**Background**

Our brand sells simple floor-care products and wants an entry-level round robot vacuum cleaner, made for us under contract. It is for flats with hard floors and a few short-pile rugs. The owner presses one button and leaves it to wander, once a day. No phone or map is wanted.

**Goals**

- Sweep a path at least 230 mm wide.
- Suction of 800 Pa with the inlet blocked.
- Carry 100 g of dirt in at least 0.15 litres, emptied without tools.
- Run 0.9 hours on a charge, at 12 W from a 14.8 V battery; recharge within 6 hours.
- Travel at 0.25 m/s or more and cross door strips 8 mm high.
- Notice an obstacle anywhere across its front at a push of 5 N or less.
- Turn back at stairs, and stop when picked up.
- A main switch cuts all drives.
- The owner can change the battery with a screwdriver.

**Constraints**

- 100,000 a year.
- At most 330 mm across, 75 mm high and 1.6 kg.
- Dry rooms, with hair and grit on the floor.
- A hand leaning on the top with 50 N does no damage, and the robot may be picked up by any edge.
- It charges from our existing 24 V, 0.6 A adapter, with a 5.5 × 2.1 mm barrel plug.
- Electrical safety to IEC 60335-2-2.
- The maker is a contract appliance factory with its own toolroom and assembly lines. Around it are the usual suppliers of castings, sheet metal, machined and sintered parts, plastics, rubber, textiles, springs, electronics, motors, cells and finishing.

---

**Fitting it under 75 mm**

The energy comes first. 12 W for 0.9 h is 10.8 Wh, or 0.73 Ah at 14.8 V, so I need four lithium cells in series of about 0.8 Ah. Size 14500 does it, in a two-by-two block 29 mm high. A block of 18650 cells would be about 8 mm taller. The board and start button stand above the battery, so the robot would grow from 67 to about 75 mm and use up the whole limit.

The same 12 W decides how it cleans. A driven roller wants perhaps 5 W. In place of three 1 W brush motors it adds 2 W, and 14 W for 0.9 h is 12.6 Wh, more than the pack's 11.8. So I sweep with side brushes towards a plain suction mouth. The front brushes stand 164 mm apart and reach 48 mm, which sweeps 260 mm. A third drive of the same kind goes at the left rear, between wheel and fan. The right rear corner holds the power board, jack and main switch, so it gets no twin.

The bin sits between the wheels, under a lid. Behind them, 80 mm aft of the axle, 100 g of dirt would take 0.98 × 80 / 116 = 0.7 N off a front caster that carries only about 3 N. Here the dirt lies in front of the filter, about 30 mm ahead of the axle, and adds 0.25 N. The fan takes the rear, the battery and caster the front.

**Sixty-five to one beside a bin**

A 60 mm tyre at 92 rpm gives 0.29 m/s. From a 6,000 rpm motor that is 65 to 1: a worm on 26 teeth, then 14 on 35. A spur train would waste less, but its motor would lie across the robot. The can and terminals add 34 mm to an 18.6 mm gear case whose outer face is 101 mm from the centre. That ends at 48 mm, and the bin's side is at 58. With a worm the motor lies lengthways beside the bin.

The price is efficiency. I take 45 % for the train. The rated 0.06 N m at the wheel then needs 0.06 / (65 × 0.45) = 2.1 mN m, against 3.2 from a 2 W motor. It gives 2 N of push a wheel. An 8 mm strip asks more: with 5.8 N on a wheel, the edge stands 20 mm ahead of the axle, so 0.12 N m. The motor may give 0.15 for a moment. Grip is the doubt, since a sharp edge would need friction of about 0.9. The TPE tyre therefore has staggered lugs. The caster's fork has cheeks shaped as 37° skids that lift its small roller onto the strip.

The 4 mm axle runs in two sintered bushes. A 50 N hand above one wheel puts about 55 N on it, 9.5 mm outside the middle of the first bush: 520 N mm on 6.1 mm³, or 85 MPa; even soft C10C steel bears about 180.

Each gear case swings 6° on a pin 45 mm ahead of the axle. The robot's weight holds it on its upper stop against a 3.2 N spring. Lifted, the wheel drops 5 mm and its gear case presses a microswitch. The robot stops only when both hang, so one wheel in a hollow doesn't halt it.

The brush drives use the same worm and compound gear, with 22 output teeth: 41 to 1, 190 rpm. At 0.02 N m they need 0.9 W of their motor's 1 W, a thin margin that hangs on the 45 %, so the train must be measured. Five drives thus share one worm and one gear.

**Air that must not leak**

A 56 mm impeller at 13,000 rpm has a tip speed of 38 m/s. Half of ρu² is 870 Pa, so 800 Pa blocked is within reach but needs a test. I expect about 3 litres a second; through the 9 × 44 mm port that is 8 m/s, just enough to lift 1 mm sand. Air passes a flap, the bin, a screen and pleated filter, a duct under the fan, and a closed exhaust room behind the grille. Foam gaskets squeezed by a third seal the bin's two ports, its cover, the filter and the duct.

**Walls, stairs and hands**

The bumper slides 3.5 mm on two bushes. Two sprung levers hold it out, and a flag on each leaves a slotted optical switch after 1.5 mm. Hooks at the bumper's ends slide under the shell, so it can also serve as a handle. Three infrared sensors look down at the front and sides. The front one is 27 mm ahead of the caster's contact, which leaves 0.09 s at full speed.

For the leaning hand, a post on each wheel cover stands just under the shell, and a leg under the finger notch stands over the fan cover. The lid turns on a wide swan neck. 10 N at the open lid's edge is 1.7 N m on 37 × 3.1² / 6 = 59 mm³, or 29 MPa, and about 32 inside the bend; ABS yields at about 40.

**Made a hundred thousand times**

At this volume every rigid plastic piece we make is injection moulded, with draft and walls mostly of 1.6 to 2 mm. ABS serves for the shells and the wheels' gear cases. Acetal takes the sliding pieces, output gears and impeller; PA6 the compound gears, brush cases and caster roller. The clear bin shows how full it is once the lid is open. Worms are turned from brass, axles and the caster stem cold headed, and gaskets and flap die cut. Motors, cells, bushes, pins, clips, filter and switches are bought.

Leads to the rear run in two channels under the bin tray, and there is slack at the swinging motors. Power runs in 22 AWG through 3 A plugs, because jammed wheels and brushes could draw 2.7 A. Sockets that are alike have the same pin-out; the wheels' have a blank third pin. The left and rear brush motors have crossed leads, so both sides sweep inward.

Caster and nozzle are fitted to the chassis from below. The rest goes in mostly from above: sensors, fan, wheel modules, brush drives, levers, boards, bin tray, bin, lid and button. The top shell closes it with six screws from below and traps the lid's pins. Bumper, battery and brushes come last. The battery's lead hangs in a loop, so the pack is plugged in outside its bay.

**Against the brief**

- Swept path: met, 260 mm. About 15 mm along a wall beside the body stays unswept. The rear brush works behind the mouth, so what it loosens waits for another pass.
- Suction: to be tested.
- Bin: emptying without tools is met; it lifts out by hand. The dirty side measures about 0.19 litres inside, but only 0.1 of that lies below the flap, short of the 0.15 asked. Unless a test shows that dirt piles up above it, the chimney must rise or the bin grow.
- Run time: 11.8 Wh at 12 W is just under an hour, but 0.9 isn't shown yet: losing 9 % of the pack's capacity uses up the margin. The cells must be measured at 0.8 A, and better ones found if they fall short. At 1.2 A, with every drive at rated load, it is 40 minutes.
- Charging: 0.8 Ah at 0.27 A is 3 hours plus the taper. To be tested, and the charger chip's limits need checking.
- Speed: met, 0.29 m/s.
- Door strips: to be tested, for grip, and because the lip round the suction mouth is only 5 mm above the floor and must ride over the strip on its ramp. That ramp starts 8 mm up, level with the strip, and must start higher; if the tyres slip, they need a softer grade.
- Obstacles: about 2.4 N head-on. Only the rearward part of a push moves the bumper, so at 60° off the nose it takes 4.8 N even without friction, and towards the bumper's ends the target is missed. Before release the bumper must also give way sideways, far enough to trip a lever at 5 N or less; in the model it still slides only fore and aft. At full speed the bumper also bottoms: the robot carries about 60 mJ and the springs take 9. Whether its stops bear the rest has to be worked out.
- Stairs and lifting: to be tested.
- Rugs, hair and grit: to be tested, above all for hair wound round axles, caster and brush stalks.
- Main switch: met; it cuts every drive.
- Battery change: met, two screws.
- Size: met, 291 mm across the body, 297 mm over the brush tips and 67 mm high.
- Mass: to be tested; the estimate is 1.4 kg.
- Leaning hand and lifting by any edge: to be tested.
- Adapter: the jack fits its 5.5 × 2.1 mm plug; the charger at 24 V is to be tested.
- IEC 60335-2-2: to be tested. The pack has a protection board and thermistor. Behind it, on the main board, stands a resettable fuse, since otherwise the protection board alone would cut a short in the robot. It holds 1.5 A at room temperature, above the 1.2 A of rated load, and trips at 3 A. At 50 °C it holds about a quarter less, 1.1 A: enough for the 0.8 A of a hard floor, but not for rated load. Before release the controller must limit the current in a warm robot, or a larger fuse go in, with plugs and switch to match.

design.py (build123d, millimetres) builds the pieces and their assembly, and ends with product, the parts list, where each made piece names the folder of its shop programs. Its other words: bodies: what moves as one, the first standing still; joins: how the copies of a body hold; joints: a tree, each at 0 in the pose drawn; stops: copies that meet at the end of a range; couples: gears, screws, belts and cables; followers: pushed along until they touch; rolls: how it runs on the floor; springs: their two ends; cables: drawn only; order: each copy with the way it comes from, and how far; show: about six seconds of the product at work; along: threaded on before the wire is fixed; limbs: a latch, tab or flap that bends as part of its piece; yearly: how many are made in a year; spec: the ratings, loads, sizes and flows of such a product; drives: what moves each axis; tools: tool points with their payload. Part 1 of 3:

FILE: design.py
"""Round robot vacuum cleaner: two driven wheels, a caster, side brushes, a bin and a fan. The rear is +x, the left side -y."""

import functools
import math

from build123d import *


# Mouldings in general
WALL, THIN, DRAFT, FINE, SHUT_OFF, PLAY, PRESS = 2, 1.6, 1, 0.7, 3, 0.25, 0.03
SCREW_D, SCREW_L, PILOT, CLEAR, BOSS_D, HEAD_ROOM = 2.9, 9.5, 2.3, 3.2, 6.4, 6.6  # thread-forming screw 2.9 x 9.5
SMALL_D, SMALL_L, SMALL_PILOT, SMALL_CLEAR, SMALL_BOSS = 2.2, 6.5, 1.75, 2.5, 4.8  # thread-forming screw 2.2 x 6.5
GATE_SINK = 0.6  # room for a gate's mark in the piece that faces it
CORNER_R, ROOT_R = THIN / 2, 0.5  # inside corners between walls, and at the roots of ribs and blades
SIDES = (-1, 1)

# Top shell
BODY_R, SKIRT, RIM, TOP, CROWN_R, LEAN = 145, 24, 64, 67, 1820, 1.7
PLATEAU_R, GROOVE_R, GROOVE_Z, RIM_R, LEDGE_Z = 127.5, 134.2, 60, 136.2, 61.8
INSET_R, SHOULDER_X, RAMP_X, CHEEK_X, CHEEK_Z, BROW_Z = 138.2, 8, 16, -20, 27, 58  # the wall steps in behind the bumper
PRY_ANGLE, PRY_D = 72, 5.5
SEAM_Z = 46  # the shell's bosses meet the chassis' towers here
TOWER_POLAR = [(131, 27), (131, PRY_ANGLE), (122, 118)]

# Lid and button
LID_X, LID_L, LID_W, LID_SIDE_R, LID_CORNER_R, LID_GAP, DECK = 24.5, 162, 168, 150, 58, 0.5, 60
LID_FRONT, LID_BACK = LID_X - LID_L / 2, LID_X + LID_L / 2
NOTCH_W, NOTCH_L, NOTCH_R, NOTCH_Z = 35, 12, 10, 50
HINGE, HINGE_D, NECK_Y, NECK_R, NECK_ARC, LEG_ARC, LEG_T, RELIEF_Y, LIP_T = (LID_FRONT - 8, 62.35), 4, 18.5, (9.4, 12.5), 151, 136, 3.2, 36.5, 1.2  # swan-neck hinge
LID_SWING, STOP_Z, STOP_W, BEARING_W, CHEEK_W, LID_RIBS = 95, 56.5, 4, 3, 20, 7  # the hinge bears 10 N at the open lid's edge
LID_RIB_PITCH = 2 * (NECK_Y - 1.5) / (LID_RIBS - 1)
CATCH_ANGLE, CATCH_W, CATCH_T, CATCH_Z, CATCH_BITE, CATCH_BEND = 12, 10, 1, 50, 0.55, 4.8  # detents that let go at 10 N
BUTTON_X, BUTTON_L, BUTTON_W, BUTTON_SIDE_R, BUTTON_CORNER_R, BEZEL_W, BUTTON_PROUD, BUTTON_TRAVEL = -84, 24, 31, 45, 8, 2.2, 1, 1
BEZEL_Z, BUTTON_FLOAT = 61.5, 0.5  # the bezel never holds the switch down
BUTTON_FEET, FOOT_SIZE, CUP_DEPTH = [(BUTTON_X, side * 9) for side in SIDES], (7, 1.4), 1.8  # its feet stop it before the switch bottoms

# Bumper
BUMPER_R, BUMPER_Z, BUMPER_TOP, BUMPER_END, BUMPER_LEAN, STROKE = 145.3, 24.5, 64.8, 3, 2.2, 3.5
STRIP_Z, STRIP_H, STRIP_R, STRIP_T = 45, 10.5, 143.8, 1.9
GUIDE, GUIDE_W = (-115, 56), 13
RETURN_T, RETURN_Y, HOOK_Y = 3, INSET_R + 1.2, 134.8  # a hook at each end slides under the shell's cheek
KEEPER_D, KEEPER_L, KEEPER_FLANGE, KEEPER_H = 6, 2.4, 11, 3.6

# Grille and switch panel
GRILLE_W, GRILLE_TOP, GRILLE_COLUMNS, GRILLE_ROWS, SLOT_W, SLOT_H, SLOT_PITCH = 86, 45.5, 5, 7, 13.4, 1.3, (16.4, 2.7)
PANEL_ANGLE, PANEL_W, PANEL_X, FLANGE_W, SILL_Z = 45, 42, 140.6, 3, 26
WINDOWS = [(0, GRILLE_W), (PANEL_ANGLE, PANEL_W)]  # bearing and width
LAMP_Y, LAMP_WINDOW = 2.5, 2.4  # the charging lamp

# Side brushes: place, turn of the drive under the cover, turn of the tufts
BRUSHES = {"left brush": ((-64, -82), 108, 27), "right brush": ((-64, 82), -140, 33), "rear brush": ((61, -55), -16, 19)}
BRUSH_R, TUFTS, TUFT_D, TUFT_W, TUFT_TIP = 48, 6, 2.6, 10.5, 1.2  # the bristles are drawn as solid tufts
TUFT_Z, TUFT_DROOP = 13.4, 22  # where and how a tuft leaves the hub; the floor bends its tip up by 4 mm
HUB_D, HUB_Z, HUB_TOP, ARM_D, ARM_R, PEG, PEG_Z = 12.5, 9.5, 16.2, 4.6, 11, 5, 12.8
RECESS_R, RECESS_TOP = (8.5, 23), 16.9  # the hubs lie in recesses, wholly above the belly

# Chassis
BELLY, FLOOR, FLAT_R, DISH_R, FRONT_R, STEP_X, DISH_TOP, FRONT_TOP = 9, 11, 112, 142.6, 135.7, 10.7, 28, 57.6
SENSORS, SENSOR_R, SENSOR_Z, SENSOR_SEAT, SENSOR_EAR, SENSOR_PITCH = ((180, -1), (106, 1), (-106, -1)), 128, 19, 28, 12.5, 6.4  # bearing, side of the ear
BAY_X, BAY_Y, BAY_TOP, DOOR_SCREW_Y, DOOR_SEAT = (-84, -53), 28, 41.5, 35.5, 13.2
CELL_D, CELL_L, PACK_PLUG_Y = 14.4, 53, 11  # 14500 cells, sleeved, with their end boards
MOUTH_X, MOUTH_Y, PORT_X, PORT_Y, SCRAPER_SEAT, SCRAPER_T, SCRAPER_Y = (-38, -23), 40, (-32, -23), 22, 12, 1.3, 38  # 3 litres a second rise through the port at 8 m/s
NOZZLE_SCREWS = [(-16, y) for y in (-30, 0, 30)]
CHANNEL_X, CHANNEL_Y = (-40, 30), (47.2, 61.2)  # the leads run between two walls under the bin tray

# Caster
CASTER, WELL_D, WELL_TOP, SOCKET_TOP, STEM_D, FORK_Z = (-106, 0), 31, 25, 35, 4, 19.8
ROLLER_D, ROLLER_W, ROLLER_HUB, TRAIL, ROLLER_PIN = 18, 11, 6, 5, 18
SKID_NOSE, SKID_Z, SKID_ANGLE = (-10.4, 11), 2.5, 37  # the fork's cheeks lift the roller onto a 10 mm threshold
STEM_HEAD, CLIP_D, CLIP_GROOVE = (7, 1.3), 3.2, 0.65  # groove for a DIN 6799 clip

# Gearing of wheels and brushes
MODULE, BACKLASH, SLACK, SHIFT = 0.6, 0.08, 0.1, 0.3
WORM_WHEEL, PINION, FINAL, BRUSH_TEETH = 26, 14, 35, 22
WORM_D, WORM_L, WORM_TIP, PINION_W, WORM_WHEEL_W, PIN_D, PIN_L, PIN_FOOT = 6.4, 12, 0.4, 6, 4, 2, 16, 3.3
WORM_BORE, WORM_CHAMFER, AXLE_FIT, AXLE_CHAMFER = 2, 0.4, 0.03, 0.4
LEAD, WORM_OFFSET = math.pi * MODULE, (WORM_D + MODULE * WORM_WHEEL) / 2 + SLACK
MESH_Z = PINION_W + WORM_WHEEL_W / 2

# Motors: can diameter, over its flats, length, boss diameter and height, shaft length, screw pitch and thread
MOTORS = {"wheel": (24.4, 24.4, 30.8, 6.4, 1.7, 12.5, 17, 3), "brush": (20.1, 15.1, 25, 6.1, 1.6, 9, 0, 0), "fan": (33, 33, 22.6, 8, 1.5, 11, 17, 3)}
SHAFT_D, MOTOR_TAB = 2.02, 3  # knurled 2 mm shafts

# Wheel module, seen from its inner side with the axle at 0
AXLE_X, TRACK, TYRE_D, TYRE_W, RIM_D, LUGS, SPOKES, KEY_W, KEY_H = 15, 220, 60, 16, 52, 24, 8, 1.6, 0.9  # the tyres show under the skirt, as the bin lies between the drives
AXLE_Z, CASE_Y, AXLE_D, AXLE_L, BUSH_D, BUSH_L = TYRE_D / 2, TRACK / 2 - TYRE_W / 2 - 1, 4, 34.5, 8, 4
COLLAR, SQUARE, SQUARE_R, SQUARE_L, STUB_D, STUB_L, WHEEL_CLIP = (6.5, 1.3), 3, 0.4, 7.5, 2.85, 2.2, (2.3, 0.65)  # groove for a DIN 6799 clip
IDLER_DROP, SPLIT, IDLER_Z, CASE_DEPTH, WORM_REACH = 3, 9, 4.5, 18.6, 14.3
IDLER = (-math.sqrt((MODULE * (PINION + FINAL) / 2 + SLACK) ** 2 - IDLER_DROP**2), -IDLER_DROP)
MOTOR_X, MOTOR_Y = IDLER[0] - WORM_REACH, IDLER[1] + WORM_OFFSET
PIVOT, PIVOT_D, PIVOT_L, PIVOT_SEAT, SWING = (-45, -10.5), 3, 32, (6, 12), 6
CASE_SCREWS, BUSH_Z = [(-9, 19.4), (18, 2.5), (-25, -13.3)], (-1.5, 14.9)
SPRING_X, SPRING_SEAT, SPRING_D, SPRING_WIRE, SPRING_COILS, SPRING_FREE, BUMP_STOP = -1, 14.6, 8, 0.5, 8, 31, 19
HOOD_X, HOOD_Y, HOOD_ROOF, HOOD_TOP, HOOD_FEET, LEG_X = (-36, 49.5), (72, 103.6), 55.6, 57.8, [(54, 96), (-28, 108.5)], -21
HOOD_POST, HOOD_POST_TOP = (AXLE_X + SPRING_X, 96.4), 62
PIVOT_X, PIVOT_Z = AXLE_X + PIVOT[0], AXLE_Z + PIVOT[1]
ARCH_X, ARCH_Y, ARCH_TOP = (-17.5, 48), (CASE_Y, 120), 57.6
LIFT_SWITCH, LIFT_SIZE, LIFT_HINGE, LIFT_REACH, LIFT_SLOPE = (38, 96, 16.5), (12.8, 6.5, 5.8), (-5.4, 6.8), 10.8, 12.5

# Brush drive, with the brush's axis at 0
BRUSH_FLOOR, BRUSH_SPLIT, BRUSH_REACH, STALK_D = 22.5, 32.5, 10.6, 7
BRUSH_IDLER = MODULE * (PINION + BRUSH_TEETH) / 2 + SLACK
BRUSH_MOTOR_X, BRUSH_GEAR_Z = BRUSH_IDLER + BRUSH_REACH, BRUSH_SPLIT - MESH_Z
BRUSH_SCREWS = [(-2.5, 16), (31, -5.5), (3, -15)]

# Fan
FAN, IMPELLER_D, BLADES, EYE_D, VOLUTE_R, VOLUTE_STEP = (83.5, 0), 56, 9, 27, 31, 2.6
DUCT_TOP, SCROLL_TOP, OUTLET_X, OUTLET_Y, DUCT_Y = 19, 30, 120, 17, 22
FAN_PORT_X, FAN_PORT_Y = (25, 33), 20
EXHAUST_X, EXHAUST_Y, EXHAUST_TOP = (OUTLET_X + 0.2, 133), GRILLE_W / 2 + 1.7, 45.8  # a closed room between the scroll and the grille
SCROLL_SCREWS, FAN_COVER_SCREWS = [(61, 42), (52, -33), (104, -33)], [(48.5, -18.5), (115.5, -15.5), (92, 43.1)]

# Bin and tray
BIN_FRONT, BIN_BACK, BIN_Y, BIN_Z, BIN_TOP, BIN_WALL, BIN_LID_TOP, BIN_CORNERS, BIN_GATE = -44, 38, 58, 23, 58.65, 1.8, 61.6, (22, 10), (4, 0)
BIN_MIDDLE, TRAY_Z = (BIN_FRONT + BIN_BACK) / 2, BIN_Z - WALL
CHIMNEY_TOP, FLAP_T, LUG_W, LUG_Z, LUG_OUT, HOOK_BITE = 42, 0.05, 10, 50, 1.9, 0.7
FILTER_X, FILTER_T, FILTER_Y, PLEATS, PLEAT_T, RUNNER_T, RUNNER_LIP, RUNNER_DRAFT = 10.4, 9.5, 37, 20, 8, 2.3, 4, 0.55
GASKET_W, GASKET_T, DUCT_GASKET_T, FILTER_GASKET_W, FILTER_GASKET_T, PAD_T, PAD_SEAT, SQUEEZE = 4, 3, 2, 5, 4, 3, FLOOR - 0.3, 0.33  # soft foam, about 6 kPa when squeezed
TRAY_SCREWS = [(BIN_MIDDLE, -64.7), (BIN_MIDDLE, 64.7)]
GRIP_X, GRIP_Y, GRIP_Z = (-18, 6), (7, 25), 50.6  # two finger wells in the bin's cover

# Bumper levers and boards
LEVER, LEVER_Z, LEVER_T, LEVER_W, LEVER_STOP_Y, NOSE_Y, NOSE_D, BEAM = (-120, 40), 38, 2.1, 4, 28.5, 68, 6, (-112, 18)
LEVER_SPRING, LEVER_SPRING_Y, LEVER_SPRING_D, LEVER_SPRING_WIRE, LEVER_SPRING_COILS, LEVER_SPRING_FREE = (-117.5, -104), 58, 5, 0.4, 8, 19
BOARD_T, BOARD_X, BOARD_Y, BOARD_Z, BOARD_SCREWS = 1.6, (-116, -54), 48, 48, [(-100, 27), (-58.5, 25.8)]
TACT_H, PLUNGER_D, TACT_TRAVEL = 7, 3.5, 1.3
BOARD_TOP = BOARD_Z + BOARD_T
TACT_TOP = BOARD_TOP + TACT_H
FUSE, FUSE_SIZE = (-66.5, -32), (7.4, 5.1, 1.1)  # on the main board, beside the battery's socket
POWER_X, POWER_Y, POWER_Z, POWER_SCREWS = (92, 138.4), (-21, 20), 28, [(97, -17), (126, -1.5)]  # turned by PANEL_ANGLE
JACK_Y, JACK_SIZE, ROCKER_Y, ROCKER_Z, ROCKER_CUT = 11, (14.5, 9, 11), -9, 37, (13.5, 8.5)  # barrel jack 5.5 x 2.1

# Side-entry JST sockets. Each series: pitch, height of the leads, the housing's length, height and reach past the end pins, and the wire (28, 26 and 22 AWG)
SERIES = {"GH": (1.25, 2.2, 4.05, 4.25, 2.25, 0.9), "PH": (2, 2.6, 7.6, 4.8, 1.95, 1.1), "XH": (2.5, 3.3, 11.5, 6.1, 2.45, 1.4)}
PLUG_Y, WIRE_BEND = BOARD_Y + 2, 4.5
# Series, pins, where the leads leave, and their bearing. Sockets that are alike have the same pin-out; the wheels' have a blank third pin, so that they take no other lead.
MAIN_PLUGS = {"left drop sensor": ("PH", 4, (-108.8, -PLUG_Y), -90), "left brush": ("PH", 2, (-99.5, -PLUG_Y), -90), "left wheel": ("PH", 3, (-91.2, -PLUG_Y), -90), "left lift switch": ("GH", 2, (-83.1, 1 - PLUG_Y), -90),
              "rear brush": ("PH", 2, (-76, -PLUG_Y), -90), "battery": ("XH", 3, (-66.5, -PLUG_Y), -90), "front drop sensor": ("PH", 4, (BOARD_X[0] - 2, 0), 180),
              "right drop sensor": ("PH", 4, (-108.8, PLUG_Y), 90), "right brush": ("PH", 2, (-99.5, PLUG_Y), 90), "right wheel": ("PH", 3, (-91.2, PLUG_Y), 90), "right lift switch": ("GH", 2, (-83.1, PLUG_Y - 1), 90),
              "power board": ("XH", 5, (-71.2, PLUG_Y), 90), "fan": ("PH", 2, (-59.4, PLUG_Y), 90)}
POWER_PLUGS = {"main board": ("XH", 5, (POWER_X[0] - 2, 8), 180), "main switch": ("XH", 2, (109.5, -8), 0)}


def tan(degrees):
    return math.tan(math.radians(degrees))


def polar(r, degrees, centre=(0, 0)):
    return centre[0] + r * math.cos(math.radians(degrees)), centre[1] + r * math.sin(math.radians(degrees))


def turn(point, degrees, centre=(0, 0)):
    return polar(math.hypot(*point), degrees + math.degrees(math.atan2(point[1], point[0])), centre)


def both(*points):
    """The points, each with its twin on the other side of the robot."""
    return [(x, side * y) for x, y in points for side in SIDES]


def crown(r):
    """Height of the domed top at a radius."""
    return TOP - CROWN_R + math.sqrt(CROWN_R**2 - r**2)


def rectangle(x0, x1, y0, y1, r=0):
    with BuildSketch() as outline:
        with Locations(((x0 + x1) / 2, (y0 + y1) / 2)):
            RectangleRounded(abs(x1 - x0), abs(y1 - y0), r) if r else Rectangle(abs(x1 - x0), abs(y1 - y0))
    return outline.sketch


def disc(d, at=(0, 0)):
    with BuildSketch() as outline:
        with Locations(at):
            Circle(d / 2)
    return outline.sketch


def slot(start, end, d):
    with BuildSketch() as outline:
        SlotCenterPoint(((start[0] + end[0]) / 2, (start[1] + end[1]) / 2), end, d)
    return outline.sketch


def polygon(*corners, domed=False):
    """A third number rounds a corner. domed: the last side follows the crown of the top, back to the axis."""
    points = [corner[:2] for corner in corners]
    with BuildSketch() as outline:
        with BuildLine():
            Polyline(*points, close=not domed)
            if domed:
                half = points[-1][0] / 2
                ThreePointArc(points[-1], (half, points[0][1] - TOP + crown(half)), points[0])
        make_face()
        for x, y, radius in (corner for corner in corners if len(corner) > 2):
            fillet(outline.vertices().sort_by_distance((x, y, 0))[0], radius)
    return outline.sketch


def squircle(x, length, width, side_r, corner_r, grow=0):
    """Four bulged sides with round corners."""
    with BuildSketch() as outline:
        for angle, half in ((0, length / 2), (90, width / 2), (180, length / 2), (270, width / 2)):
            with Locations(Location(polar(half - side_r, angle, (x, 0)), angle + 180)):
                Circle(side_r + grow, mode=Mode.INTERSECT if angle else Mode.ADD)
        fillet(outline.vertices(), corner_r + grow)
    return outline.sketch


def pad(outline, z0, z1, draft=DRAFT, mode=Mode.ADD, r=0):
    """Extrudes the outline from z0 up or down to z1; it narrows on the way by the draft, and r rounds its far edges."""
    base = Plane((0, 0, z0), z_dir=(0, 0, z1 - z0))
    blocks = extrude(Pos(0, 0, z0) * outline, abs(z1 - z0), dir=base.z_dir, mode=Mode.PRIVATE).solids()
    blocks = [block.draft(block.faces().sort_by(Axis.Z)[1:-1], base, draft) if draft else block for block in blocks]
    add([block.fillet(r, block.faces().sort_by(Axis(base.origin, base.z_dir))[-1].edges()) if r else block for block in blocks], mode=mode)


def pocket(outline, z0, z1, draft=DRAFT, r=0):
    pad(outline, z0, z1, draft, Mode.SUBTRACT, r)


def level(edges, z):
    """The edges that lie at a height."""
    return edges.filter_by(lambda edge: all(abs(edge.position_at(t).Z - z) < 0.01 for t in (0, 0.4, 1)))


def upright(edges):
    return edges.filter_by(lambda edge: abs(edge.tangent_at(0.5).Z) > 0.9)


def hollow(edges):
    """The edges that lie in an inside corner."""
    return edges.filter_by(lambda edge: edge.is_interior)


def posts(places, d, z0, z1, draft=FINE, mode=Mode.ADD):
    """Round posts from z0 up or down to z1, where they are d across."""
    with Locations(*places):
        pad(disc(d + 2 * abs(z1 - z0) * tan(draft)), z0, z1, draft, mode)


def holes(places, d, z0, z1, draft=0):
    posts(places, d, z0, z1, draft, Mode.SUBTRACT)


def pilots(places, d, mouth, floor, mode=Mode.SUBTRACT):
    """Cored holes for thread-forming screws, d across half-way down."""
    posts(places, d - abs(floor - mouth) * tan(FINE), mouth, floor, FINE, mode)


def lead_in(places, d, mouth, floor):
    """A conical entry to a bore."""
    holes(places, d, mouth, floor, 20)


def spun(section, mode=Mode.ADD):
    """Revolves a section of radius and height about z."""
    add(revolve(Plane.XZ * section, Axis.Z, mode=Mode.PRIVATE), mode=mode)


def sideways(section, y0, y1, mode=Mode.ADD):
    """Extrudes a section of x and z along y."""
    add(extrude(Plane.XZ.offset(-y0) * section, y1 - y0, dir=(0, 1, 0), mode=Mode.PRIVATE), mode=mode)


def lengthways(section, x0, x1, mode=Mode.ADD):
    """Extrudes a section of y and z along x."""
    add(extrude(Plane.YZ.offset(x0) * section, x1 - x0, dir=(1, 0, 0), mode=Mode.PRIVATE), mode=mode)


def dome(rise=0):
    """The section of all that lies under the domed top, raised by so much."""
    return polygon((0, TOP + rise), (0, 0), (BODY_R, 0), (BODY_R, crown(BODY_R) + rise), domed=True)


def wall_r(z):
    return BODY_R - (z - SKIRT) * tan(LEAN)


def bumper_r(z):
    return BUMPER_R - (z - BUMPER_Z) * tan(BUMPER_LEAN)


def drum(inset=0):
    """The section of all that lies inside the side wall."""
    return polygon((0, 0), (wall_r(0) - inset, 0), (wall_r(TOP) - inset, TOP), (0, TOP))


def lid_outline(grow=0):
    return squircle(LID_X, LID_L, LID_W, LID_SIDE_R, LID_CORNER_R, grow)


def button_outline(grow=0):
    return squircle(BUTTON_X, BUTTON_L, BUTTON_W, BUTTON_SIDE_R, BUTTON_CORNER_R, grow)


def notch_outline(grow=0, front=LID_BACK - 3):
    half, back = NOTCH_W / 2 + grow, LID_BACK + NOTCH_L + grow
    return polygon((front, -half), (back, -half, NOTCH_R + grow), (back, half, NOTCH_R + grow), (front, half))


def beside_neck(side, x0, x1, width):
    """Beside the lid's hinge, with room for it to turn."""
    return rectangle(x0, x1, side * (NECK_Y + PLAY), side * (NECK_Y + PLAY + width))


def window(width, grow=0, bottom=SKIRT):
    """An opening in the side wall, across and up; it runs out at the lower edge."""
    top = GRILLE_TOP + grow
    foot, head = (width / 2 + grow + ((SKIRT + GRILLE_TOP) / 2 - z) * tan(SHUT_OFF) for z in (bottom, top))  # its sides lean for the mould
    return polygon((-foot, bottom), (foot, bottom), (head, top, 4 + grow), (-head, top, 4 + grow))


def arch_outline(side, inner, outer, closed=False):
    """The wall round a wheel, between two distances from its slot; closed, it also runs along the wheel cover."""
    (x0, x1), (y0, y1) = ARCH_X, ARCH_Y
    with BuildSketch() as outline:
        for grow, near, mode in ((outer, y0 - 0.6 - outer + inner if closed else y0, Mode.ADD), (inner, y0 - 0.6, Mode.SUBTRACT)):
            far = [(x, side * (y1 + grow), CORNER_R + grow) for x in (x1 + grow, x0 - grow)]
            add(polygon(*[(x0 - grow, side * near), (x1 + grow, side * near), *far][::side]), mode=mode)
    return outline.sketch


TOWERS = both(*[polar(r, angle) for r, angle in TOWER_POLAR])
CATCHES = [Location(polar(LID_SIDE_R, side * CATCH_ANGLE, (LID_BACK - LID_SIDE_R, 0)), side * CATCH_ANGLE) for side in SIDES]
SENSOR_PLACES = [Location(polar(SENSOR_R, bearing), bearing + 90 * side) for bearing, side in SENSORS]
SENSOR_SCREWS = [turn((SENSOR_EAR, 0), bearing + 90 * side, polar(SENSOR_R, bearing)) for bearing, side in SENSORS]
BRUSH_BOSSES = [turn(screw, angle, at) for at, angle, _ in BRUSHES.values() for screw in BRUSH_SCREWS]
POWER_BOSSES = [turn(screw, PANEL_ANGLE) for screw in POWER_SCREWS]
DOOR_SCREWS = both((sum(BAY_X) / 2, DOOR_SCREW_Y))


def shell_form(inset):
    """The top shell as a solid; with an inset, the room inside it."""
    low, ledge = SKIRT - inset, LEDGE_Z - inset
    with BuildPart() as step:  # what the bumper takes up
        sideways(polygon((-2 * BODY_R, 0), (SHOULDER_X + inset - 0.7, 0), (SHOULDER_X + inset + 1.2, 2 * TOP), (-2 * BODY_R, 2 * TOP)), -2 * BODY_R, 2 * BODY_R)
        pocket(disc(2 * (INSET_R - inset + SKIRT * tan(DRAFT))), 0, 2 * TOP)
    with BuildPart() as ramp:  # the rim sinks to a ledge under the bumper's flange
        sideways(polygon((-2 * BODY_R, ledge), (SHOULDER_X + inset, ledge), (2 * RAMP_X - SHOULDER_X + inset, 2 * RIM - LEDGE_Z - inset), (-2 * BODY_R, 2 * TOP)), -2 * BODY_R, 2 * BODY_R)
        pocket(disc(PLATEAU_R + GROOVE_R), 0, 2 * TOP, 0)
    edge = (0.3, 0.3, 0.3, 0.3, 0.3, 0.5) if inset else (0.8, 0.7, 0.8, 0.6, 1.3, 0)
    with BuildPart() as form:
        spun(polygon((0, TOP - inset), (0, low), (wall_r(low) - inset, low), (wall_r(RIM - inset) - inset, RIM - 0.3 - inset, edge[0]), (RIM_R + 0.7 * inset, RIM - inset, edge[1]),
                     (GROOVE_R + 0.7 * inset, GROOVE_Z - inset, edge[2]), (PLATEAU_R + 0.6 - 0.8 * inset, GROOVE_Z - inset, edge[3]),
                     (PLATEAU_R - 0.8 * inset, crown(PLATEAU_R - 0.8 * inset) - inset, edge[4]), domed=True))
        add(step.part, mode=Mode.SUBTRACT)
        add(ramp.part, mode=Mode.SUBTRACT)
    return form.part


def make_top_shell():
    with BuildPart() as room:
        add(shell_form(WALL))
        pocket(lid_outline(LID_GAP + WALL), TOP + 1, DECK)  # collar round the lid
        pocket(notch_outline(WALL), TOP + 1, NOTCH_Z)
        holes(TOWERS, BOSS_D, TOP, SEAM_Z, DRAFT)  # screw bosses
        for side in SIDES:  # ribs that close the wheel arches against grit
            pocket(arch_outline(side, 0.4, 1.7, closed=True), TOP, HOOD_TOP + PLAY, FINE)
    with BuildSketch() as opening:  # for the lid and the finger
        add([lid_outline(LID_GAP + 0.15), notch_outline(front=LID_BACK - 8)])
        fillet([opening.vertices().sort_by_distance((LID_BACK, side * NOTCH_W / 2, 0))[0] for side in SIDES], 1)
    with BuildPart() as shell:
        add(shell_form(0))
        add(room.part, mode=Mode.SUBTRACT)
        pocket(button_outline(BEZEL_W - 0.7), TOP, DECK, 0)
        pocket(opening.sketch, TOP + 1, NOTCH_Z - 1)
        plateau = shell.faces().filter_by(GeomType.SPHERE).sort_by(Axis.Z)[-1]
        fillet(plateau.edges().filter_by_position(Axis.Z, crown(LID_BACK + NOTCH_L + 3), TOP).filter_by_position(Axis.X, LID_FRONT - 2, BODY_R), 0.5)
        sideways(disc(HINGE_D + 0.3, HINGE), -NECK_Y - BEARING_W - 1, NECK_Y + BEARING_W + 1, Mode.SUBTRACT)  # upper half of the lid's bearings
        for r, angle in TOWER_POLAR:
            pilots(both(polar(r, angle)), PILOT, SEAM_Z, (GROOVE_Z if r > PLATEAU_R else crown(r)) - WALL)
        with BuildPart(mode=Mode.SUBTRACT):  # in front the chassis carries the wall
            sideways(polygon((-BODY_R, 0), (SHOULDER_X - 1, 0), (SHOULDER_X - 1, CHEEK_Z), (CHEEK_X + 1, CHEEK_Z), (CHEEK_X - 1, BROW_Z - 1), (-BODY_R, BROW_Z - 1)), -BODY_R, BODY_R)
            pocket(disc(2 * GROOVE_R), 0, TOP, 0)
        lengthways(window(GRILLE_W, 0, SKIRT - 1), BODY_R - 11, BODY_R + 1, Mode.SUBTRACT)
        with Locations(Rot(0, 0, PANEL_ANGLE)):
            lengthways(window(PANEL_W, 0, SKIRT - 1), BODY_R - 6, BODY_R + 1, Mode.SUBTRACT)
        with Locations(*[Rot(0, 0, side * PRY_ANGLE) for side in SIDES]):  # notches for a blade, to open the case
            lengthways(disc(PRY_D, (0, SKIRT - 0.7)), BODY_R - 4, BODY_R + 1, Mode.SUBTRACT)
    return shell.part


def make_lid():
    (pin_x, pin_z), (inner, outer) = HINGE, NECK_R
    with BuildPart() as room:
        pad(lid_outline(-THIN), DECK - 1, TOP + 1)
        spun(dome(-WALL), Mode.INTERSECT)
        with GridLocations(0, LID_RIB_PITCH, 1, LID_RIBS):  # ribs that back the hinge and hold the bin down
            pocket(rectangle(pin_x + outer - 1, BIN_BACK - 4, -0.65, 0.65), TOP, BIN_LID_TOP + 0.1)
    with BuildSketch() as relief:  # the front edge swings over the shell's
        add(rectangle(LID_FRONT - 1, LID_FRONT + 10, -RELIEF_Y, RELIEF_Y))
        add(lid_outline(-THIN - 0.5), mode=Mode.SUBTRACT)
    with BuildSketch() as arc:
        with Locations(HINGE):
            Circle(outer)
            Circle(inner, mode=Mode.SUBTRACT)
        add(polygon(HINGE, *[polar(2 * outer, -NECK_ARC * k / 2, HINGE) for k in range(3)]), mode=Mode.INTERSECT)
    with BuildSketch() as neck:
        add(arc.sketch)
        add(slot(HINGE, polar(sum(NECK_R) / 2 - 0.3, -LEG_ARC, HINGE), LEG_T))
        add(polygon((pin_x + inner, pin_z), (pin_x + outer, pin_z), (pin_x + outer + 0.1, pin_z + 2.8), (pin_x + inner + 0.1, pin_z + 2.8)))
    with BuildSketch() as stop:  # what lies under the tray's cheeks when the lid is open
        add(arc.sketch)
        with Locations(Location(HINGE, -LID_SWING)):
            add(rectangle(-outer, outer, -2 * outer, STOP_Z - pin_z), mode=Mode.INTERSECT)
    with BuildPart() as swan_neck:
        sideways(neck.sketch, -LID_W, LID_W)
        pad(rectangle(-BODY_R, 0, -NECK_Y, NECK_Y), TOP, 0, FINE, Mode.INTERSECT)
        sideways(disc(HINGE_D, HINGE), -NECK_Y - BEARING_W, NECK_Y + BEARING_W)
        sideways(stop.sketch, -NECK_Y - STOP_W, NECK_Y + STOP_W)
    with BuildPart() as lid:
        pad(lid_outline(), DECK, TOP + 1)
        spun(dome(), Mode.INTERSECT)
        fillet(lid.faces().filter_by(GeomType.SPHERE)[0].outer_wire().edges(), 0.8)
        add(room.part, mode=Mode.SUBTRACT)
        pocket(relief.sketch, DECK, crown(LID_FRONT) - LIP_T, SHUT_OFF)
        add(swan_neck.part)
        with BuildPart(mode=Mode.PRIVATE) as catch:
            sideways(polygon((-CATCH_T - 0.4, DECK + 1), (-0.3, DECK + 1), (0, CATCH_Z + PLAY), (PLAY + CATCH_BITE, CATCH_Z - CATCH_BITE), (PLAY + CATCH_BITE, CATCH_Z - 1),
                             (-0.2, CATCH_Z - 3.2), (-CATCH_T, CATCH_Z - 3.2)), -CATCH_W, CATCH_W)
            pad(rectangle(-3, 3, -CATCH_W / 2, CATCH_W / 2), DECK + 2, CATCH_Z - 3.5, SHUT_OFF, Mode.INTERSECT)
        with Locations(*CATCHES):
            add(catch.part)
    return lid.part


def strip_band(grow=0):
    """The bumper's strip; grown, its bed."""
    low, high, inner = STRIP_Z - STRIP_H / 2 - grow, STRIP_Z + STRIP_H / 2 + grow, STRIP_R - grow / 3
    outer = STRIP_R + STRIP_T + grow
    with BuildPart() as band:
        spun(polygon((inner, STRIP_Z), (inner + 0.07, low), (outer - 0.15, low, 0.4), (outer, STRIP_Z), (outer - 0.15, high, 0.4), (inner + 0.07, high)))
        sideways(rectangle(-2 * BODY_R, grow, low - 0.1, high + 0.1, 2 + grow), -2 * BODY_R, 2 * BODY_R, Mode.INTERSECT)
    return band.part


def make_bumper():
    under, x, y = LEDGE_Z + 0.4, *GUIDE
    with BuildPart() as bumper:
        spun(polygon((BUMPER_R - WALL, BUMPER_Z), (BUMPER_R, BUMPER_Z), (bumper_r(BUMPER_TOP), BUMPER_TOP - 0.5, 1.2), (RIM_R + 0.4, BUMPER_TOP, 0.7),
                     (RIM_R, under + 0.3), (bumper_r(under) - WALL, under, CORNER_R)))
        with BuildPart():  # returns at the ends, each with its hook
            for side in SIDES:
                pad(rectangle(BUMPER_END - RETURN_T - 0.7, BUMPER_END + 1, side * RETURN_Y, side * BUMPER_R), under + 1, BUMPER_Z, FINE)
                pad(rectangle(BUMPER_END - RETURN_T, BUMPER_END + 1, side * HOOK_Y, side * (RETURN_Y + 1)), BUMPER_Z, CHEEK_Z - PLAY, 0)
            spun(polygon((0, 0), (bumper_r(0) - WALL / 2, 0), (bumper_r(TOP) - WALL / 2, TOP), (0, TOP)), Mode.INTERSECT)
        fillet([bumper.edges().sort_by_distance((BUMPER_END - RETURN_T, side * (bumper_r(STRIP_Z) - WALL), STRIP_Z))[0] for side in SIDES], ROOT_R)
        sideways(polygon((BUMPER_END, 0), (2 * BODY_R, 0), (2 * BODY_R, TOP), (BUMPER_END - 0.6, TOP)), -2 * BODY_R, 2 * BODY_R, Mode.SUBTRACT)
        ends = bumper.edges().filter_by_position(Axis.X, BUMPER_END - 0.7, BUMPER_END).filter_by_position(Axis.Z, CHEEK_Z, TOP)
        fillet([edge for edge in ends if abs(edge.center().Y) > bumper_r(edge.center().Z) - 1 or edge.center().Z > under + 1], 0.6)
        add(strip_band(0.15), mode=Mode.SUBTRACT)
        with BuildPart():  # slotted guides
            for side in SIDES:
                pad(rectangle(-BODY_R, x + GUIDE_W / 2, side * (y - GUIDE_W / 2), side * (y + GUIDE_W / 2), 3), BUMPER_Z, BUMPER_Z + WALL, 0)
                pocket(slot((x - PLAY, side * y), (x - STROKE + PLAY, side * y), KEEPER_D + 2 * PLAY), 0, TOP, 0)
            pad(disc(2 * BUMPER_R - WALL), 0, TOP, 0, Mode.INTERSECT)
        fillet(level(bumper.edges(Select.NEW), BUMPER_Z + WALL), CORNER_R)
    return bumper.part


def make_bumper_strip():
    return strip_band()


def make_bezel():
    with BuildPart() as seat:
        pad(button_outline(2 * BEZEL_W), DECK - 1, TOP + 2, 0)
        spun(dome(), Mode.INTERSECT)
        pocket(button_outline(BEZEL_W - 0.7), TOP + 2, DECK - 1)
    with BuildPart() as bezel:
        pad(button_outline(BEZEL_W), BEZEL_Z, TOP + 2, 0)
        spun(dome(BUTTON_PROUD), Mode.INTERSECT)
        fillet(bezel.faces().filter_by(GeomType.SPHERE)[0].edges(), 0.7)
        add(seat.part, mode=Mode.SUBTRACT)
        pocket(button_outline(PLAY + 0.1), DECK + 1, TOP + 2)
    return bezel.part


def make_button():
    collar, roof, (long, thick) = BEZEL_Z - BUTTON_FLOAT, crown(BUTTON_X) + 0.4, FOOT_SIZE
    with BuildPart() as room:
        pad(button_outline(-1.4), collar - 2, TOP + 2)
        spun(dome(BUTTON_PROUD - 1.4), Mode.INTERSECT)
        fillet(room.faces().filter_by(GeomType.SPHERE)[0].edges(), CORNER_R)
    with BuildPart() as button:
        pad(button_outline(), collar - 0.5, TOP + 2)
        spun(dome(BUTTON_PROUD + 0.2), Mode.INTERSECT)
        fillet(button.faces().filter_by(GeomType.SPHERE)[0].edges(), 0.6)
        pad(button_outline(1.5), collar - 1.2, collar, 0)  # flange under the bezel
        pocket(rectangle(BUTTON_X + BUTTON_L / 2 + 0.4, 0, -BUTTON_W, BUTTON_W), collar - 2, collar, 0)  # room for the lid's hinge
        add(room.part, mode=Mode.SUBTRACT)
        posts([(BUTTON_X, 0)], PLUNGER_D + 2.8, roof, TACT_TOP - CUP_DEPTH)  # hollow stem, whose cup sits over the switch's plunger
        holes([(BUTTON_X, 0)], PLUNGER_D + 0.5, TACT_TOP - CUP_DEPTH, TACT_TOP, 5)
        holes([(BUTTON_X, 0)], 2.5, TACT_TOP, roof - 1, DRAFT)
        with Locations(*BUTTON_FEET):
            pad(rectangle(-long / 2, long / 2, -thick / 2, thick / 2), roof, BOARD_TOP + BUTTON_TRAVEL, FINE)
        fillet([edge for root in button.faces().filter_by(GeomType.SPHERE).sort_by(Axis.Z)[0].inner_wires() for edge in root.edges()], ROOT_R)
    return button.part


def make_grille():
    with BuildPart() as flange:  # behind the shell's wall
        lengthways(window(GRILLE_W, FLANGE_W, SILL_Z), BODY_R - 15, BODY_R)
        spun(drum(WALL + 0.15), Mode.INTERSECT)
        spun(drum(WALL + 0.15 + THIN), Mode.SUBTRACT)
        lengthways(window(GRILLE_W, -1.6), BODY_R - 15, BODY_R, Mode.SUBTRACT)
    with BuildPart() as grille:
        lengthways(window(GRILLE_W, -0.2), BODY_R - 15, BODY_R + 1)
        spun(drum(0.2), Mode.INTERSECT)
        spun(drum(WALL + 0.3), Mode.SUBTRACT)
        add(flange.part)
        with BuildSketch(Plane.YZ.offset(BODY_R + 1)):
            with Locations((0, (SKIRT + GRILLE_TOP) / 2)):
                with GridLocations(*SLOT_PITCH, GRILLE_COLUMNS, GRILLE_ROWS):
                    SlotOverall(SLOT_W, SLOT_H)
        extrude(amount=-15, mode=Mode.SUBTRACT)
    return grille.part


def along_tuft(r, bent=False):
    """The plane across a tuft, at a distance from the brush's axis. Beyond the hub's arm, the floor bends it like a beam."""
    z, slope = TUFT_Z - (r - HUB_D / 2) * tan(TUFT_DROOP), -tan(TUFT_DROOP)
    if bent:
        span, lift = BRUSH_R - ARM_R - 1, TUFT_TIP / 2 - along_tuft(BRUSH_R).origin.Z
        share = (r - ARM_R - 1) / span
        z, slope = z + lift * share**2 * (3 - share) / 2, slope + 1.5 * lift * share * (2 - share) / span
    return Plane((r, 0, z), (0, 1, 0), (1, 0, slope))


def make_tuft(bent=True):
    """As it lies on the floor; unbent, as it is bought."""
    with BuildPart() as tuft:
        for r, wide, thick in ((ARM_R + 1, TUFT_D, TUFT_D), (0.5 * BRUSH_R, 0.33 * TUFT_W, 0.85 * TUFT_D), (0.75 * BRUSH_R, 0.57 * TUFT_W, 0.66 * TUFT_D), (BRUSH_R, TUFT_W, TUFT_TIP)):
            with BuildSketch(along_tuft(r, bent)):
                Ellipse(wide / 2, thick / 2)
        loft()
        with BuildSketch(along_tuft(HUB_D / 2)):
            Circle(TUFT_D / 2)
        extrude(amount=(along_tuft(ARM_R + 1).origin - along_tuft(HUB_D / 2).origin).length)
    return tuft.part


def make_brush_hub():
    with BuildPart() as arm:
        with BuildSketch(along_tuft(HUB_D / 2 - 1.6)):
            Circle(ARM_D / 2)
        extrude(amount=ARM_R)
    with BuildPart() as root:
        with BuildSketch(along_tuft(HUB_D / 2)):
            Circle(TUFT_D / 2)
        extrude(amount=ARM_R)
    with BuildPart() as hub:
        spun(polygon((0, HUB_Z), (HUB_D / 2 - 0.4, HUB_Z), (HUB_D / 2 - 0.1, TUFT_Z), (HUB_D / 2 - 0.4, HUB_TOP), (0, HUB_TOP)))
        with PolarLocations(0, TUFTS):
            add(arm.part)
            add(root.part, mode=Mode.SUBTRACT)
        pad(disc(2 * ARM_R), 0, HUB_TOP, 0, Mode.INTERSECT)
        pocket(rectangle(-PEG / 2 - 0.05, PEG / 2 + 0.05, -PEG / 2 - 0.05, PEG / 2 + 0.05, 0.8), HUB_TOP, PEG_Z, 0)
        holes([(0, 0)], SMALL_CLEAR, 0, HUB_TOP)
        holes([(0, 0)], 4.8, 0, PEG_Z - 1.3)
    return hub.part


def dish_form(inset):
    """The chassis' dish as a solid; with an inset, the room inside it."""
    lean = FINE if inset else -FINE
    slope = (SKIRT - BELLY) / (DISH_R - FLAT_R)
    with BuildPart() as step:
        pad(rectangle(-2 * BODY_R, STEP_X + inset, -2 * BODY_R, 2 * BODY_R), BELLY, 2 * TOP, lean)
        pocket(disc(2 * (FRONT_R - 1.15 * inset)), BELLY, 2 * TOP, -lean)
    with BuildPart() as form:
        spun(polygon((0, BELLY + inset), (FLAT_R - inset * slope / 2, BELLY + inset, 12), (DISH_R - inset, SKIRT + inset * (1.1 - slope)),
                     (DISH_R - inset + (TOP - SKIRT) * tan(lean), TOP + inset), (0, TOP + inset)))
        add(step.part, mode=Mode.SUBTRACT)
    return form.part


def duct_outline(grow=0):
    front, back, half = FAN_PORT_X[0] - 2 - grow, FAN[0] + DUCT_Y + grow, DUCT_Y + grow
    return polygon((front, -half, 3 + grow), (back, -half, half - 1), (back, half, half - 1), (front, half, 3 + grow))


def funnel(grow, mode):
    """The suction passage from the mouth in the belly up to the bin."""
    with BuildPart() as passage:
        for z, (x0, x1), y in ((BELLY, MOUTH_X, MOUTH_Y), (TRAY_Z, (PORT_X[0], PORT_X[1] - 0.3), PORT_Y)):
            with BuildSketch(Plane.XY.offset(z)):
                add(rectangle(x0 - grow, x1 + grow, -y - 1.7 * grow, y + 1.7 * grow, 3 + grow))
        loft()
    add(passage.part, mode=mode)


GUIDE_ROOF = BUMPER_Z + WALL + 0.2


def guide_well(grow=0):
    """The recess under the chassis in which the bumper's right guide slides."""
    (x, y), half = GUIDE, GUIDE_W / 2 + 1.6 + grow
    return rectangle(-BODY_R, x + GUIDE_W / 2 + STROKE + 1.6 + grow, y - half, y + half, 1.6 + grow / 2)


def recess(grow=0):
    """The dished room in the belly in which a brush's hub turns."""
    (inner, outer), top = RECESS_R, RECESS_TOP + grow
    with BuildPart() as room:
        spun(polygon((0, BELLY - 1), (outer + 2.5 * grow + 1.8, BELLY - 1), (inner + 0.3 * grow, top), (0, top)))
    return room.part

def make_chassis():
    root, (switch_x, switch_y, switch_z), (long, _, thick) = BELLY + 1, LIFT_SWITCH, LIFT_SIZE
    (pillar, bay_boss), arch_boss = BOARD_SCREWS, polar(*TOWER_POLAR[1])[0]
    with BuildPart() as dish:
        add(dish_form(0))
        add(dish_form(WALL), mode=Mode.SUBTRACT)
        fillet(hollow(dish.edges().filter_by(GeomType.CIRCLE).filter_by_position(Axis.Z, 2 * BELLY, DISH_TOP)), WALL / 2)
        sideways(polygon((-2 * BODY_R, FRONT_TOP), (CHEEK_X, FRONT_TOP), (CHEEK_X + 3, DISH_TOP), (2 * BODY_R, DISH_TOP), (2 * BODY_R, 2 * TOP), (-2 * BODY_R, 2 * TOP)), -2 * BODY_R, 2 * BODY_R, Mode.SUBTRACT)
        for side in SIDES:  # the bumper levers reach through the front wall
            pocket(rectangle(-BODY_R, GUIDE[0] + 5, side * (LEVER[1] + 6), side * (NOSE_Y + 9)), TOP, LEVER_Z - 1.5)
            pocket(rectangle(CHEEK_X + 3.5, SHOULDER_X, side * (HOOK_Y - 3), side * BODY_R), DISH_TOP, BUMPER_Z - PLAY, 5)  # ledge for the bumper's hook
        for angle, width in WINDOWS:
            with Locations(Rot(0, 0, angle)):
                pocket(rectangle(BODY_R - 20, BODY_R, -width / 2 - FLANGE_W - 0.8, width / 2 + FLANGE_W + 0.8), DISH_TOP, SILL_Z, 0)
    with BuildPart() as walls:  # on both sides
        pad(arch_outline(1, 0, 2.4), root, ARCH_TOP, FINE)
        for y in CHANNEL_Y:
            pad(rectangle(*CHANNEL_X, y - 0.7, y + 0.7), root, TRAY_Z - 0.4, FINE)
        (x0, x1), (y0, y1) = HOOD_X, HOOD_Y  # sills that carry the wheel's pivot and cover
        pad(rectangle(x0, switch_x - 3, y0, y0 + 2.2), root, PIVOT_Z, FINE)
        pad(rectangle(x1 - 2.2, x1 + 0.2, y0, CASE_Y + 1), root, PIVOT_Z, FINE)
        pad(rectangle(x0, LEG_X + 2, y1 - WALL, y1 + 0.2), root, PIVOT_Z, FINE)
        posts(HOOD_FEET, BOSS_D, root, PIVOT_Z)
        pad(rectangle(switch_x - 8, switch_x + 8, switch_y - 4.5, switch_y + 4.5, 1), root, switch_z + 4, FINE)
        posts([LEVER], BOSS_D + 2, root, LEVER_Z)
        posts([pillar], BOSS_D + 1, root, BOARD_Z)
        pad(rectangle(LEVER[0] + LEVER_W / 2 - 0.1, pillar[0] - 1.5, LEVER_STOP_Y - 1, LEVER_STOP_Y + 1), root, LEVER_Z + LEVER_T + 0.3, FINE)  # stops the lever while the bumper is off
        mirror(about=Plane.XZ)
    with BuildPart() as buttresses:  # these run into the rim of the dish
        pad(guide_well(WALL), root, GUIDE_ROOF + WALL, SHUT_OFF)
        posts([GUIDE], BOSS_D, GUIDE_ROOF + 1, GUIDE_ROOF + 8.3)
        fillet(buttresses.edges(Select.NEW), ROOT_R)
        seat, half = LEVER_SPRING[1], LEVER_SPRING_D / 2 + PLAY
        cradle = [(seat, -half, ROOT_R), (seat - 4, -half), (seat - 4, -half - 1.5), (seat + 1.5, -half - 1.5), (seat + 1.5, half + 1.5), (seat - 4, half + 1.5), (seat - 4, half), (seat, half, ROOT_R)]
        pad(polygon(*[(x, LEVER_SPRING_Y + y, *r) for x, y, *r in cradle]), GUIDE_ROOF + 1, LEVER_Z + 5, FINE)
        pad(rectangle(EXHAUST_X[0], EXHAUST_X[1], EXHAUST_Y - 1, EXHAUST_Y + 1), root, EXHAUST_TOP - 0.2, FINE)  # sides of the exhaust, behind the grille
        mirror(about=Plane.XZ)
        with Locations(*[Rot(0, 0, PANEL_ANGLE) * Pos(PANEL_X - 1.9, side * (PANEL_W / 2 + 1.7)) for side in SIDES]):  # ribs behind the switch panel
            pad(rectangle(-7, 0, -1, 1), root, GRILLE_TOP - 4, FINE)
    with BuildPart() as wells:
        posts([CASTER], WELL_D + 2 * WALL, root, WELL_TOP + WALL, DRAFT)
        posts([CASTER], STEM_D + 2 * WALL, WELL_TOP, SOCKET_TOP)
        with Locations(*[Location(CASTER, angle) for angle in range(0, 360, 60)]):  # ribs against a knock on the caster
            pad(rectangle(STEM_D / 2 + 1, WELL_D / 2 + 1.2, -0.7, 0.7), WELL_TOP + 1, SOCKET_TOP - 2, FINE)
        pad(rectangle(BAY_X[0] - WALL, BAY_X[1] + WALL, -BAY_Y - WALL, BAY_Y + WALL, 3), root, BAY_TOP + WALL, FINE)
        pad(rectangle(BAY_X[0] - WALL + 0.5, BAY_X[1] + WALL - 0.5, -DOOR_SCREW_Y - 8.5, DOOR_SCREW_Y + 8.5, 6), root, DOOR_SEAT + WALL)
        posts(DOOR_SCREWS, BOSS_D, DOOR_SEAT, DOOR_SEAT + SCREW_L + 1)
        posts(both(bay_boss), BOSS_D, BAY_TOP + 1, BOARD_Z)
        with Locations(*BUTTON_FEET):  # under the board, where the button's feet land
            pad(rectangle(-1.5, 4.5, -0.9, 0.9), BAY_TOP + 1, BOARD_Z, FINE)
        for z in (WELL_TOP + WALL, DOOR_SEAT + WALL):
            fillet(hollow(level(wells.edges(), z)), ROOT_R)
        pad(duct_outline(WALL), root, DUCT_TOP - (1 - SQUEEZE) * DUCT_GASKET_T)
        pocket(duct_outline(), DUCT_TOP, root)
    with BuildPart() as recesses:
        with Locations(*[at for at, _, _ in BRUSHES.values()]):
            add(recess(WALL))
    with BuildPart() as bosses:
        funnel(WALL, Mode.ADD)
        pad(rectangle(MOUTH_X[1] - 5, NOZZLE_SCREWS[0][0] + 7.5, -MOUTH_Y - 3.4, MOUTH_Y + 3.4, 2), root, SCRAPER_SEAT + WALL)
        posts(NOZZLE_SCREWS, BOSS_D, SCRAPER_SEAT, TRAY_Z - 0.2)
        fillet(hollow(level(bosses.edges(), SCRAPER_SEAT + WALL)), ROOT_R)
        pad(rectangle(EXHAUST_X[0] + 0.1, EXHAUST_X[0] + WALL, -EXHAUST_Y, OUTLET_Y - WALL), root, SCROLL_TOP - 0.2, FINE)  # front of the exhaust, beside the scroll's outlet
        add(walls.part)
        posts(TOWERS, HEAD_ROOM + 2 * THIN, root, SEAM_Z + 1.5)
        for places, top in ((SCROLL_SCREWS, DUCT_TOP), (TRAY_SCREWS, TRAY_Z), (BRUSH_BOSSES, BRUSH_SPLIT - THIN), (SENSOR_SCREWS, SENSOR_SEAT), (POWER_BOSSES, POWER_Z)):
            posts(places, BOSS_D, root, top)
    with BuildPart() as side_cuts:
        pad(rectangle(ARCH_X[0] + 1, ARCH_X[1] - 1, ARCH_Y[0], ARCH_Y[1] - 0.6, 2), BELLY, SKIRT, 0)
        pad(guide_well(), BELLY, GUIDE_ROOF, SHUT_OFF, r=ROOT_R)
        pad(rectangle(arch_boss - 3, arch_boss + 3, ARCH_Y[1] - 1, ARCH_Y[1] + 4), TOP, SEAM_Z + 1.5)  # one of the shell's bosses stands in the arch's wall
        pilots([GUIDE], PILOT, GUIDE_ROOF, GUIDE_ROOF + 6.7, Mode.ADD)
        sideways(disc(PIVOT_D + 0.2, (PIVOT_X, PIVOT_Z)), HOOD_Y[0] - 1, HOOD_Y[1] + 1)
        pad(rectangle(switch_x - long / 2 - 0.1, switch_x + long / 2 + 0.1, switch_y - thick / 2 - 0.1, switch_y + thick / 2 + 0.1), switch_z + 4, switch_z, 0)
        pad(rectangle(switch_x - 5.8, switch_x + 5.8, switch_y - 2, switch_y + 2), switch_z + 4, FLOOR)
        pad(rectangle(switch_x - 2, switch_x + 5.8, switch_y - 5, switch_y), switch_z + 4, FLOOR + 0.2)  # for the lift switch's leads
        pilots([bay_boss], SMALL_PILOT, BOARD_Z, BAY_TOP + 1, Mode.ADD)
        pilots([pillar], SMALL_PILOT, BOARD_Z, BOARD_Z - SMALL_L, Mode.ADD)
        posts([pillar], 4, BELLY, BOARD_Z - SMALL_L - WALL)
        pilots([LEVER], PILOT, LEVER_Z, LEVER_Z - 7, Mode.ADD)
        posts([LEVER], 4.8, BELLY, LEVER_Z - 7 - WALL)
        mirror(about=Plane.XZ)
    with BuildPart() as cuts:
        posts(TOWERS, HEAD_ROOM, BELLY, SEAM_Z - WALL)
        posts(TOWERS, CLEAR, BELLY, SEAM_Z, 0)
        posts(TOWERS, BOSS_D + 0.3, SEAM_Z + 1.5, SEAM_Z, 17)  # conical sockets for the shell's bosses
        pad(disc(WELL_D + 2 * (WELL_TOP - BELLY) * tan(DRAFT), CASTER), BELLY, WELL_TOP, r=WALL / 2)
        posts([CASTER], STEM_D + 0.15, WELL_TOP, SOCKET_TOP, 0)
        pad(rectangle(*BAY_X, -BAY_Y, BAY_Y, 1.5), BELLY, BAY_TOP, FINE, r=CORNER_R)
        pad(door_outline(PLAY), BELLY, DOOR_SEAT, r=ROOT_R)
        pad(battery_hatch(), BAY_TOP, BOARD_Z, 0)
        funnel(0, Mode.ADD)
        pad(rectangle(MOUTH_X[1] - 3, NOZZLE_SCREWS[0][0] + 5.5, -MOUTH_Y - 1.3, MOUTH_Y + 1.3, 1), BELLY, SCRAPER_SEAT, 0, r=ROOT_R)
        posts([at for at, _, _ in BRUSHES.values()], STALK_D + 2 * THIN + 0.8, BELLY, RECESS_TOP + WALL + 1, 0)
        with Locations(*[at for at, _, _ in BRUSHES.values()]):
            add(recess())
        with Locations(*SENSOR_PLACES):
            pad(sensor_outline(PLAY), BELLY, SENSOR_SEAT, 0)
    with BuildPart() as screw_holes:
        for places, mouth, floor in ((DOOR_SCREWS, DOOR_SEAT, DOOR_SEAT + SCREW_L - 0.5), (NOZZLE_SCREWS, SCRAPER_SEAT, TRAY_Z - 1.7), (SCROLL_SCREWS + TRAY_SCREWS + both(*HOOD_FEET), TRAY_Z, FLOOR),
                                     (BRUSH_BOSSES[1::3], BRUSH_SPLIT - THIN, BRUSH_FLOOR - 1), (BRUSH_BOSSES[::3] + BRUSH_BOSSES[2::3], BRUSH_SPLIT - THIN, RECESS_TOP - 0.5),
                                     (POWER_BOSSES[:1], POWER_Z, FLOOR + 1), (SENSOR_SCREWS + POWER_BOSSES[1:], SENSOR_SEAT, SENSOR_SEAT - 8.5)):
            pilots(places, PILOT, mouth, floor, Mode.ADD)
        posts(BRUSH_BOSSES[1::3], 3.5, BELLY, BRUSH_FLOOR - 1 - WALL)  # the tall bosses are cored from below
    inside = dish_form(WALL / 2)
    with BuildPart() as chassis:
        add(dish.part)
        for features, r in ((recesses, 0), (wells, WALL / 2), (bosses, ROOT_R), (buttresses, 0)):
            with BuildPart():
                add(features.part)
                add(inside, mode=Mode.INTERSECT)
            if r:
                fillet(chassis.edges(Select.NEW), r)
        for tool in (side_cuts, cuts, screw_holes):
            add(tool.part, mode=Mode.SUBTRACT)
    return chassis.part


def battery_hatch():
    """The pack's socket stands in here; the lead follows the pack out of its bay, to be unplugged."""
    return rectangle(sum(BAY_X) / 2 - 5.8, sum(BAY_X) / 2 + 5.8, 1.5 - BAY_Y, BAY_Y - 2, 1)


def door_outline(grow=0):
    return rectangle(BAY_X[0] + 0.6 - grow, BAY_X[1] - 0.6 + grow, -DOOR_SCREW_Y - 6.2 - grow, DOOR_SCREW_Y + 6.2 + grow, 4 + grow)


def pad_outline(grow=0):
    return rectangle(BAY_X[0] + 4 - grow, BAY_X[1] - 4 + grow, 6 - BAY_Y - grow, BAY_Y - 6 + grow, 3 + grow)


def make_battery_door():
    with BuildPart() as door:
        pad(door_outline(), BELLY, FLOOR, 0)
        pocket(pad_outline(0.5), FLOOR, PAD_SEAT, 0)
        posts(DOOR_SCREWS, HEAD_ROOM + 2 * THIN, FLOOR, DOOR_SEAT, 0)
        holes(DOOR_SCREWS, HEAD_ROOM, BELLY, DOOR_SEAT - THIN)
        holes(DOOR_SCREWS, CLEAR, BELLY, DOOR_SEAT)
    return door.part


def make_battery_pad():
    with BuildPart() as cushion:
        pad(pad_outline(), 0, PAD_T, 0)
    return cushion.part


def make_nozzle():
    (front, back), x = MOUTH_X, NOZZLE_SCREWS[0][0]
    with BuildPart() as nozzle:
        pad(rectangle(front - 3.5, x + 7, -MOUTH_Y - 3.5, MOUTH_Y + 3.5, 5), BELLY, BELLY - WALL, 0)
        pad(rectangle(front - 2, back + 1, -MOUTH_Y - 2, MOUTH_Y + 2, 4), BELLY - 1, BELLY - 4, 8)  # lip round the mouth
        with BuildPart():  # rides up on the edge of a rug
            sideways(polygon((front - 8, BELLY), (front - 8, BELLY - 1), (front - 1.3, BELLY - 4), (front, BELLY - 4), (front, BELLY)), -MOUTH_Y, MOUTH_Y)
            pad(rectangle(2 * front, 0, 4 - MOUTH_Y, MOUTH_Y - 4), BELLY, 0, 8, Mode.INTERSECT)
        pad(rectangle(back + 1.5, x + 5.2, -MOUTH_Y - 1, MOUTH_Y + 1, 1), BELLY, SCRAPER_SEAT - SCRAPER_T + 0.1, 0)  # clamps the scraper
        posts(NOZZLE_SCREWS, 5.2, BELLY, SCRAPER_SEAT, 0)
        pocket(rectangle(front, back + 1.5, -MOUTH_Y, MOUTH_Y, 2), BELLY - 4, SCRAPER_SEAT)
        pocket(rectangle(x - 3.5, x + 3.5, 3 - MOUTH_Y, MOUTH_Y - 3, 2), 0, BELLY - 0.2, 0)
        holes(NOZZLE_SCREWS, CLEAR, 0, SCRAPER_SEAT)
    return nozzle.part


def make_scraper():
    x, under = MOUTH_X[1], SCRAPER_SEAT - SCRAPER_T
    with BuildPart() as scraper:
        sideways(polygon((NOZZLE_SCREWS[0][0] + 5, SCRAPER_SEAT), (x - 0.5, SCRAPER_SEAT, 1.5), (x - 8, 0.5), (x - 7, 0.5), (x + 0.2, under, 0.5), (NOZZLE_SCREWS[0][0] + 5, under)), -SCRAPER_Y, SCRAPER_Y)
        holes(NOZZLE_SCREWS, 5.4, BELLY, SCRAPER_SEAT)
    return scraper.part


def sensor_outline(grow=0):
    return slot((-SENSOR_PITCH / 2, 0), (SENSOR_PITCH / 2, 0), 7 + 2 * grow)


def make_sensor_holder():
    eyes = [(way * SENSOR_PITCH / 2, 0) for way in SIDES]
    with BuildPart() as holder:
        pad(sensor_outline(), SENSOR_SEAT, SENSOR_Z)
        pad(slot((-SENSOR_PITCH / 2, 0), (SENSOR_EAR, 0), 7), SENSOR_SEAT, SENSOR_SEAT + WALL, 0)
        holes(eyes, 3.1, SENSOR_Z, SENSOR_SEAT + WALL)  # seats for 3 mm diodes
        holes(eyes, 3.5, SENSOR_Z, SENSOR_SEAT - 1, 3)  # their tubes shade them from each other
        holes([(SENSOR_EAR, 0)], CLEAR, SENSOR_Z, SENSOR_SEAT + WALL)
    return holder.part


def make_keeper():
    """A flanged bush: it guides the bumper, and is the pivot of its levers."""
    with BuildPart() as keeper:
        spun(polygon((CLEAR / 2, 0), (KEEPER_D / 2 - 0.3, 0), (KEEPER_D / 2, 0.3), (KEEPER_D / 2, KEEPER_L), (KEEPER_FLANGE / 2, KEEPER_L), (KEEPER_FLANGE / 2, KEEPER_H, 0.3), (CLEAR / 2, KEEPER_H)))
    return keeper.part


def make_bumper_lever():
    """Lies on its middle plane, so that it serves either side."""
    (x, y), half = LEVER, LEVER_T / 2
    nose = (-math.sqrt((bumper_r(LEVER_Z + half) - WALL - NOSE_D / 2 - 0.05) ** 2 - NOSE_Y**2) - x, NOSE_Y - y)
    seat, spring, beam = LEVER_SPRING[0] - x, LEVER_SPRING_Y - y, BEAM[1] - y
    with BuildPart() as lever:
        with BuildSketch():
            Circle(KEEPER_FLANGE / 2)
            add(slot((0, 0), nose, NOSE_D))
            add(slot((0, 0), (0, beam), LEVER_W))
            add(rectangle(0, seat, spring - 3.5, spring + 3.5))
            add(rectangle(0, seat + 4, spring - 1.6, spring + 1.6, 0.8))  # holds the spring
            Circle(KEEPER_D / 2 + 0.1, mode=Mode.SUBTRACT)
        extrude(amount=half, both=True)
        with BuildSketch():  # the flag in the beam
            add(rectangle(0, BEAM[0] - x + 1.2, beam - 0.7, beam + 0.7))
        extrude(amount=2.9, both=True)
    return lever.part
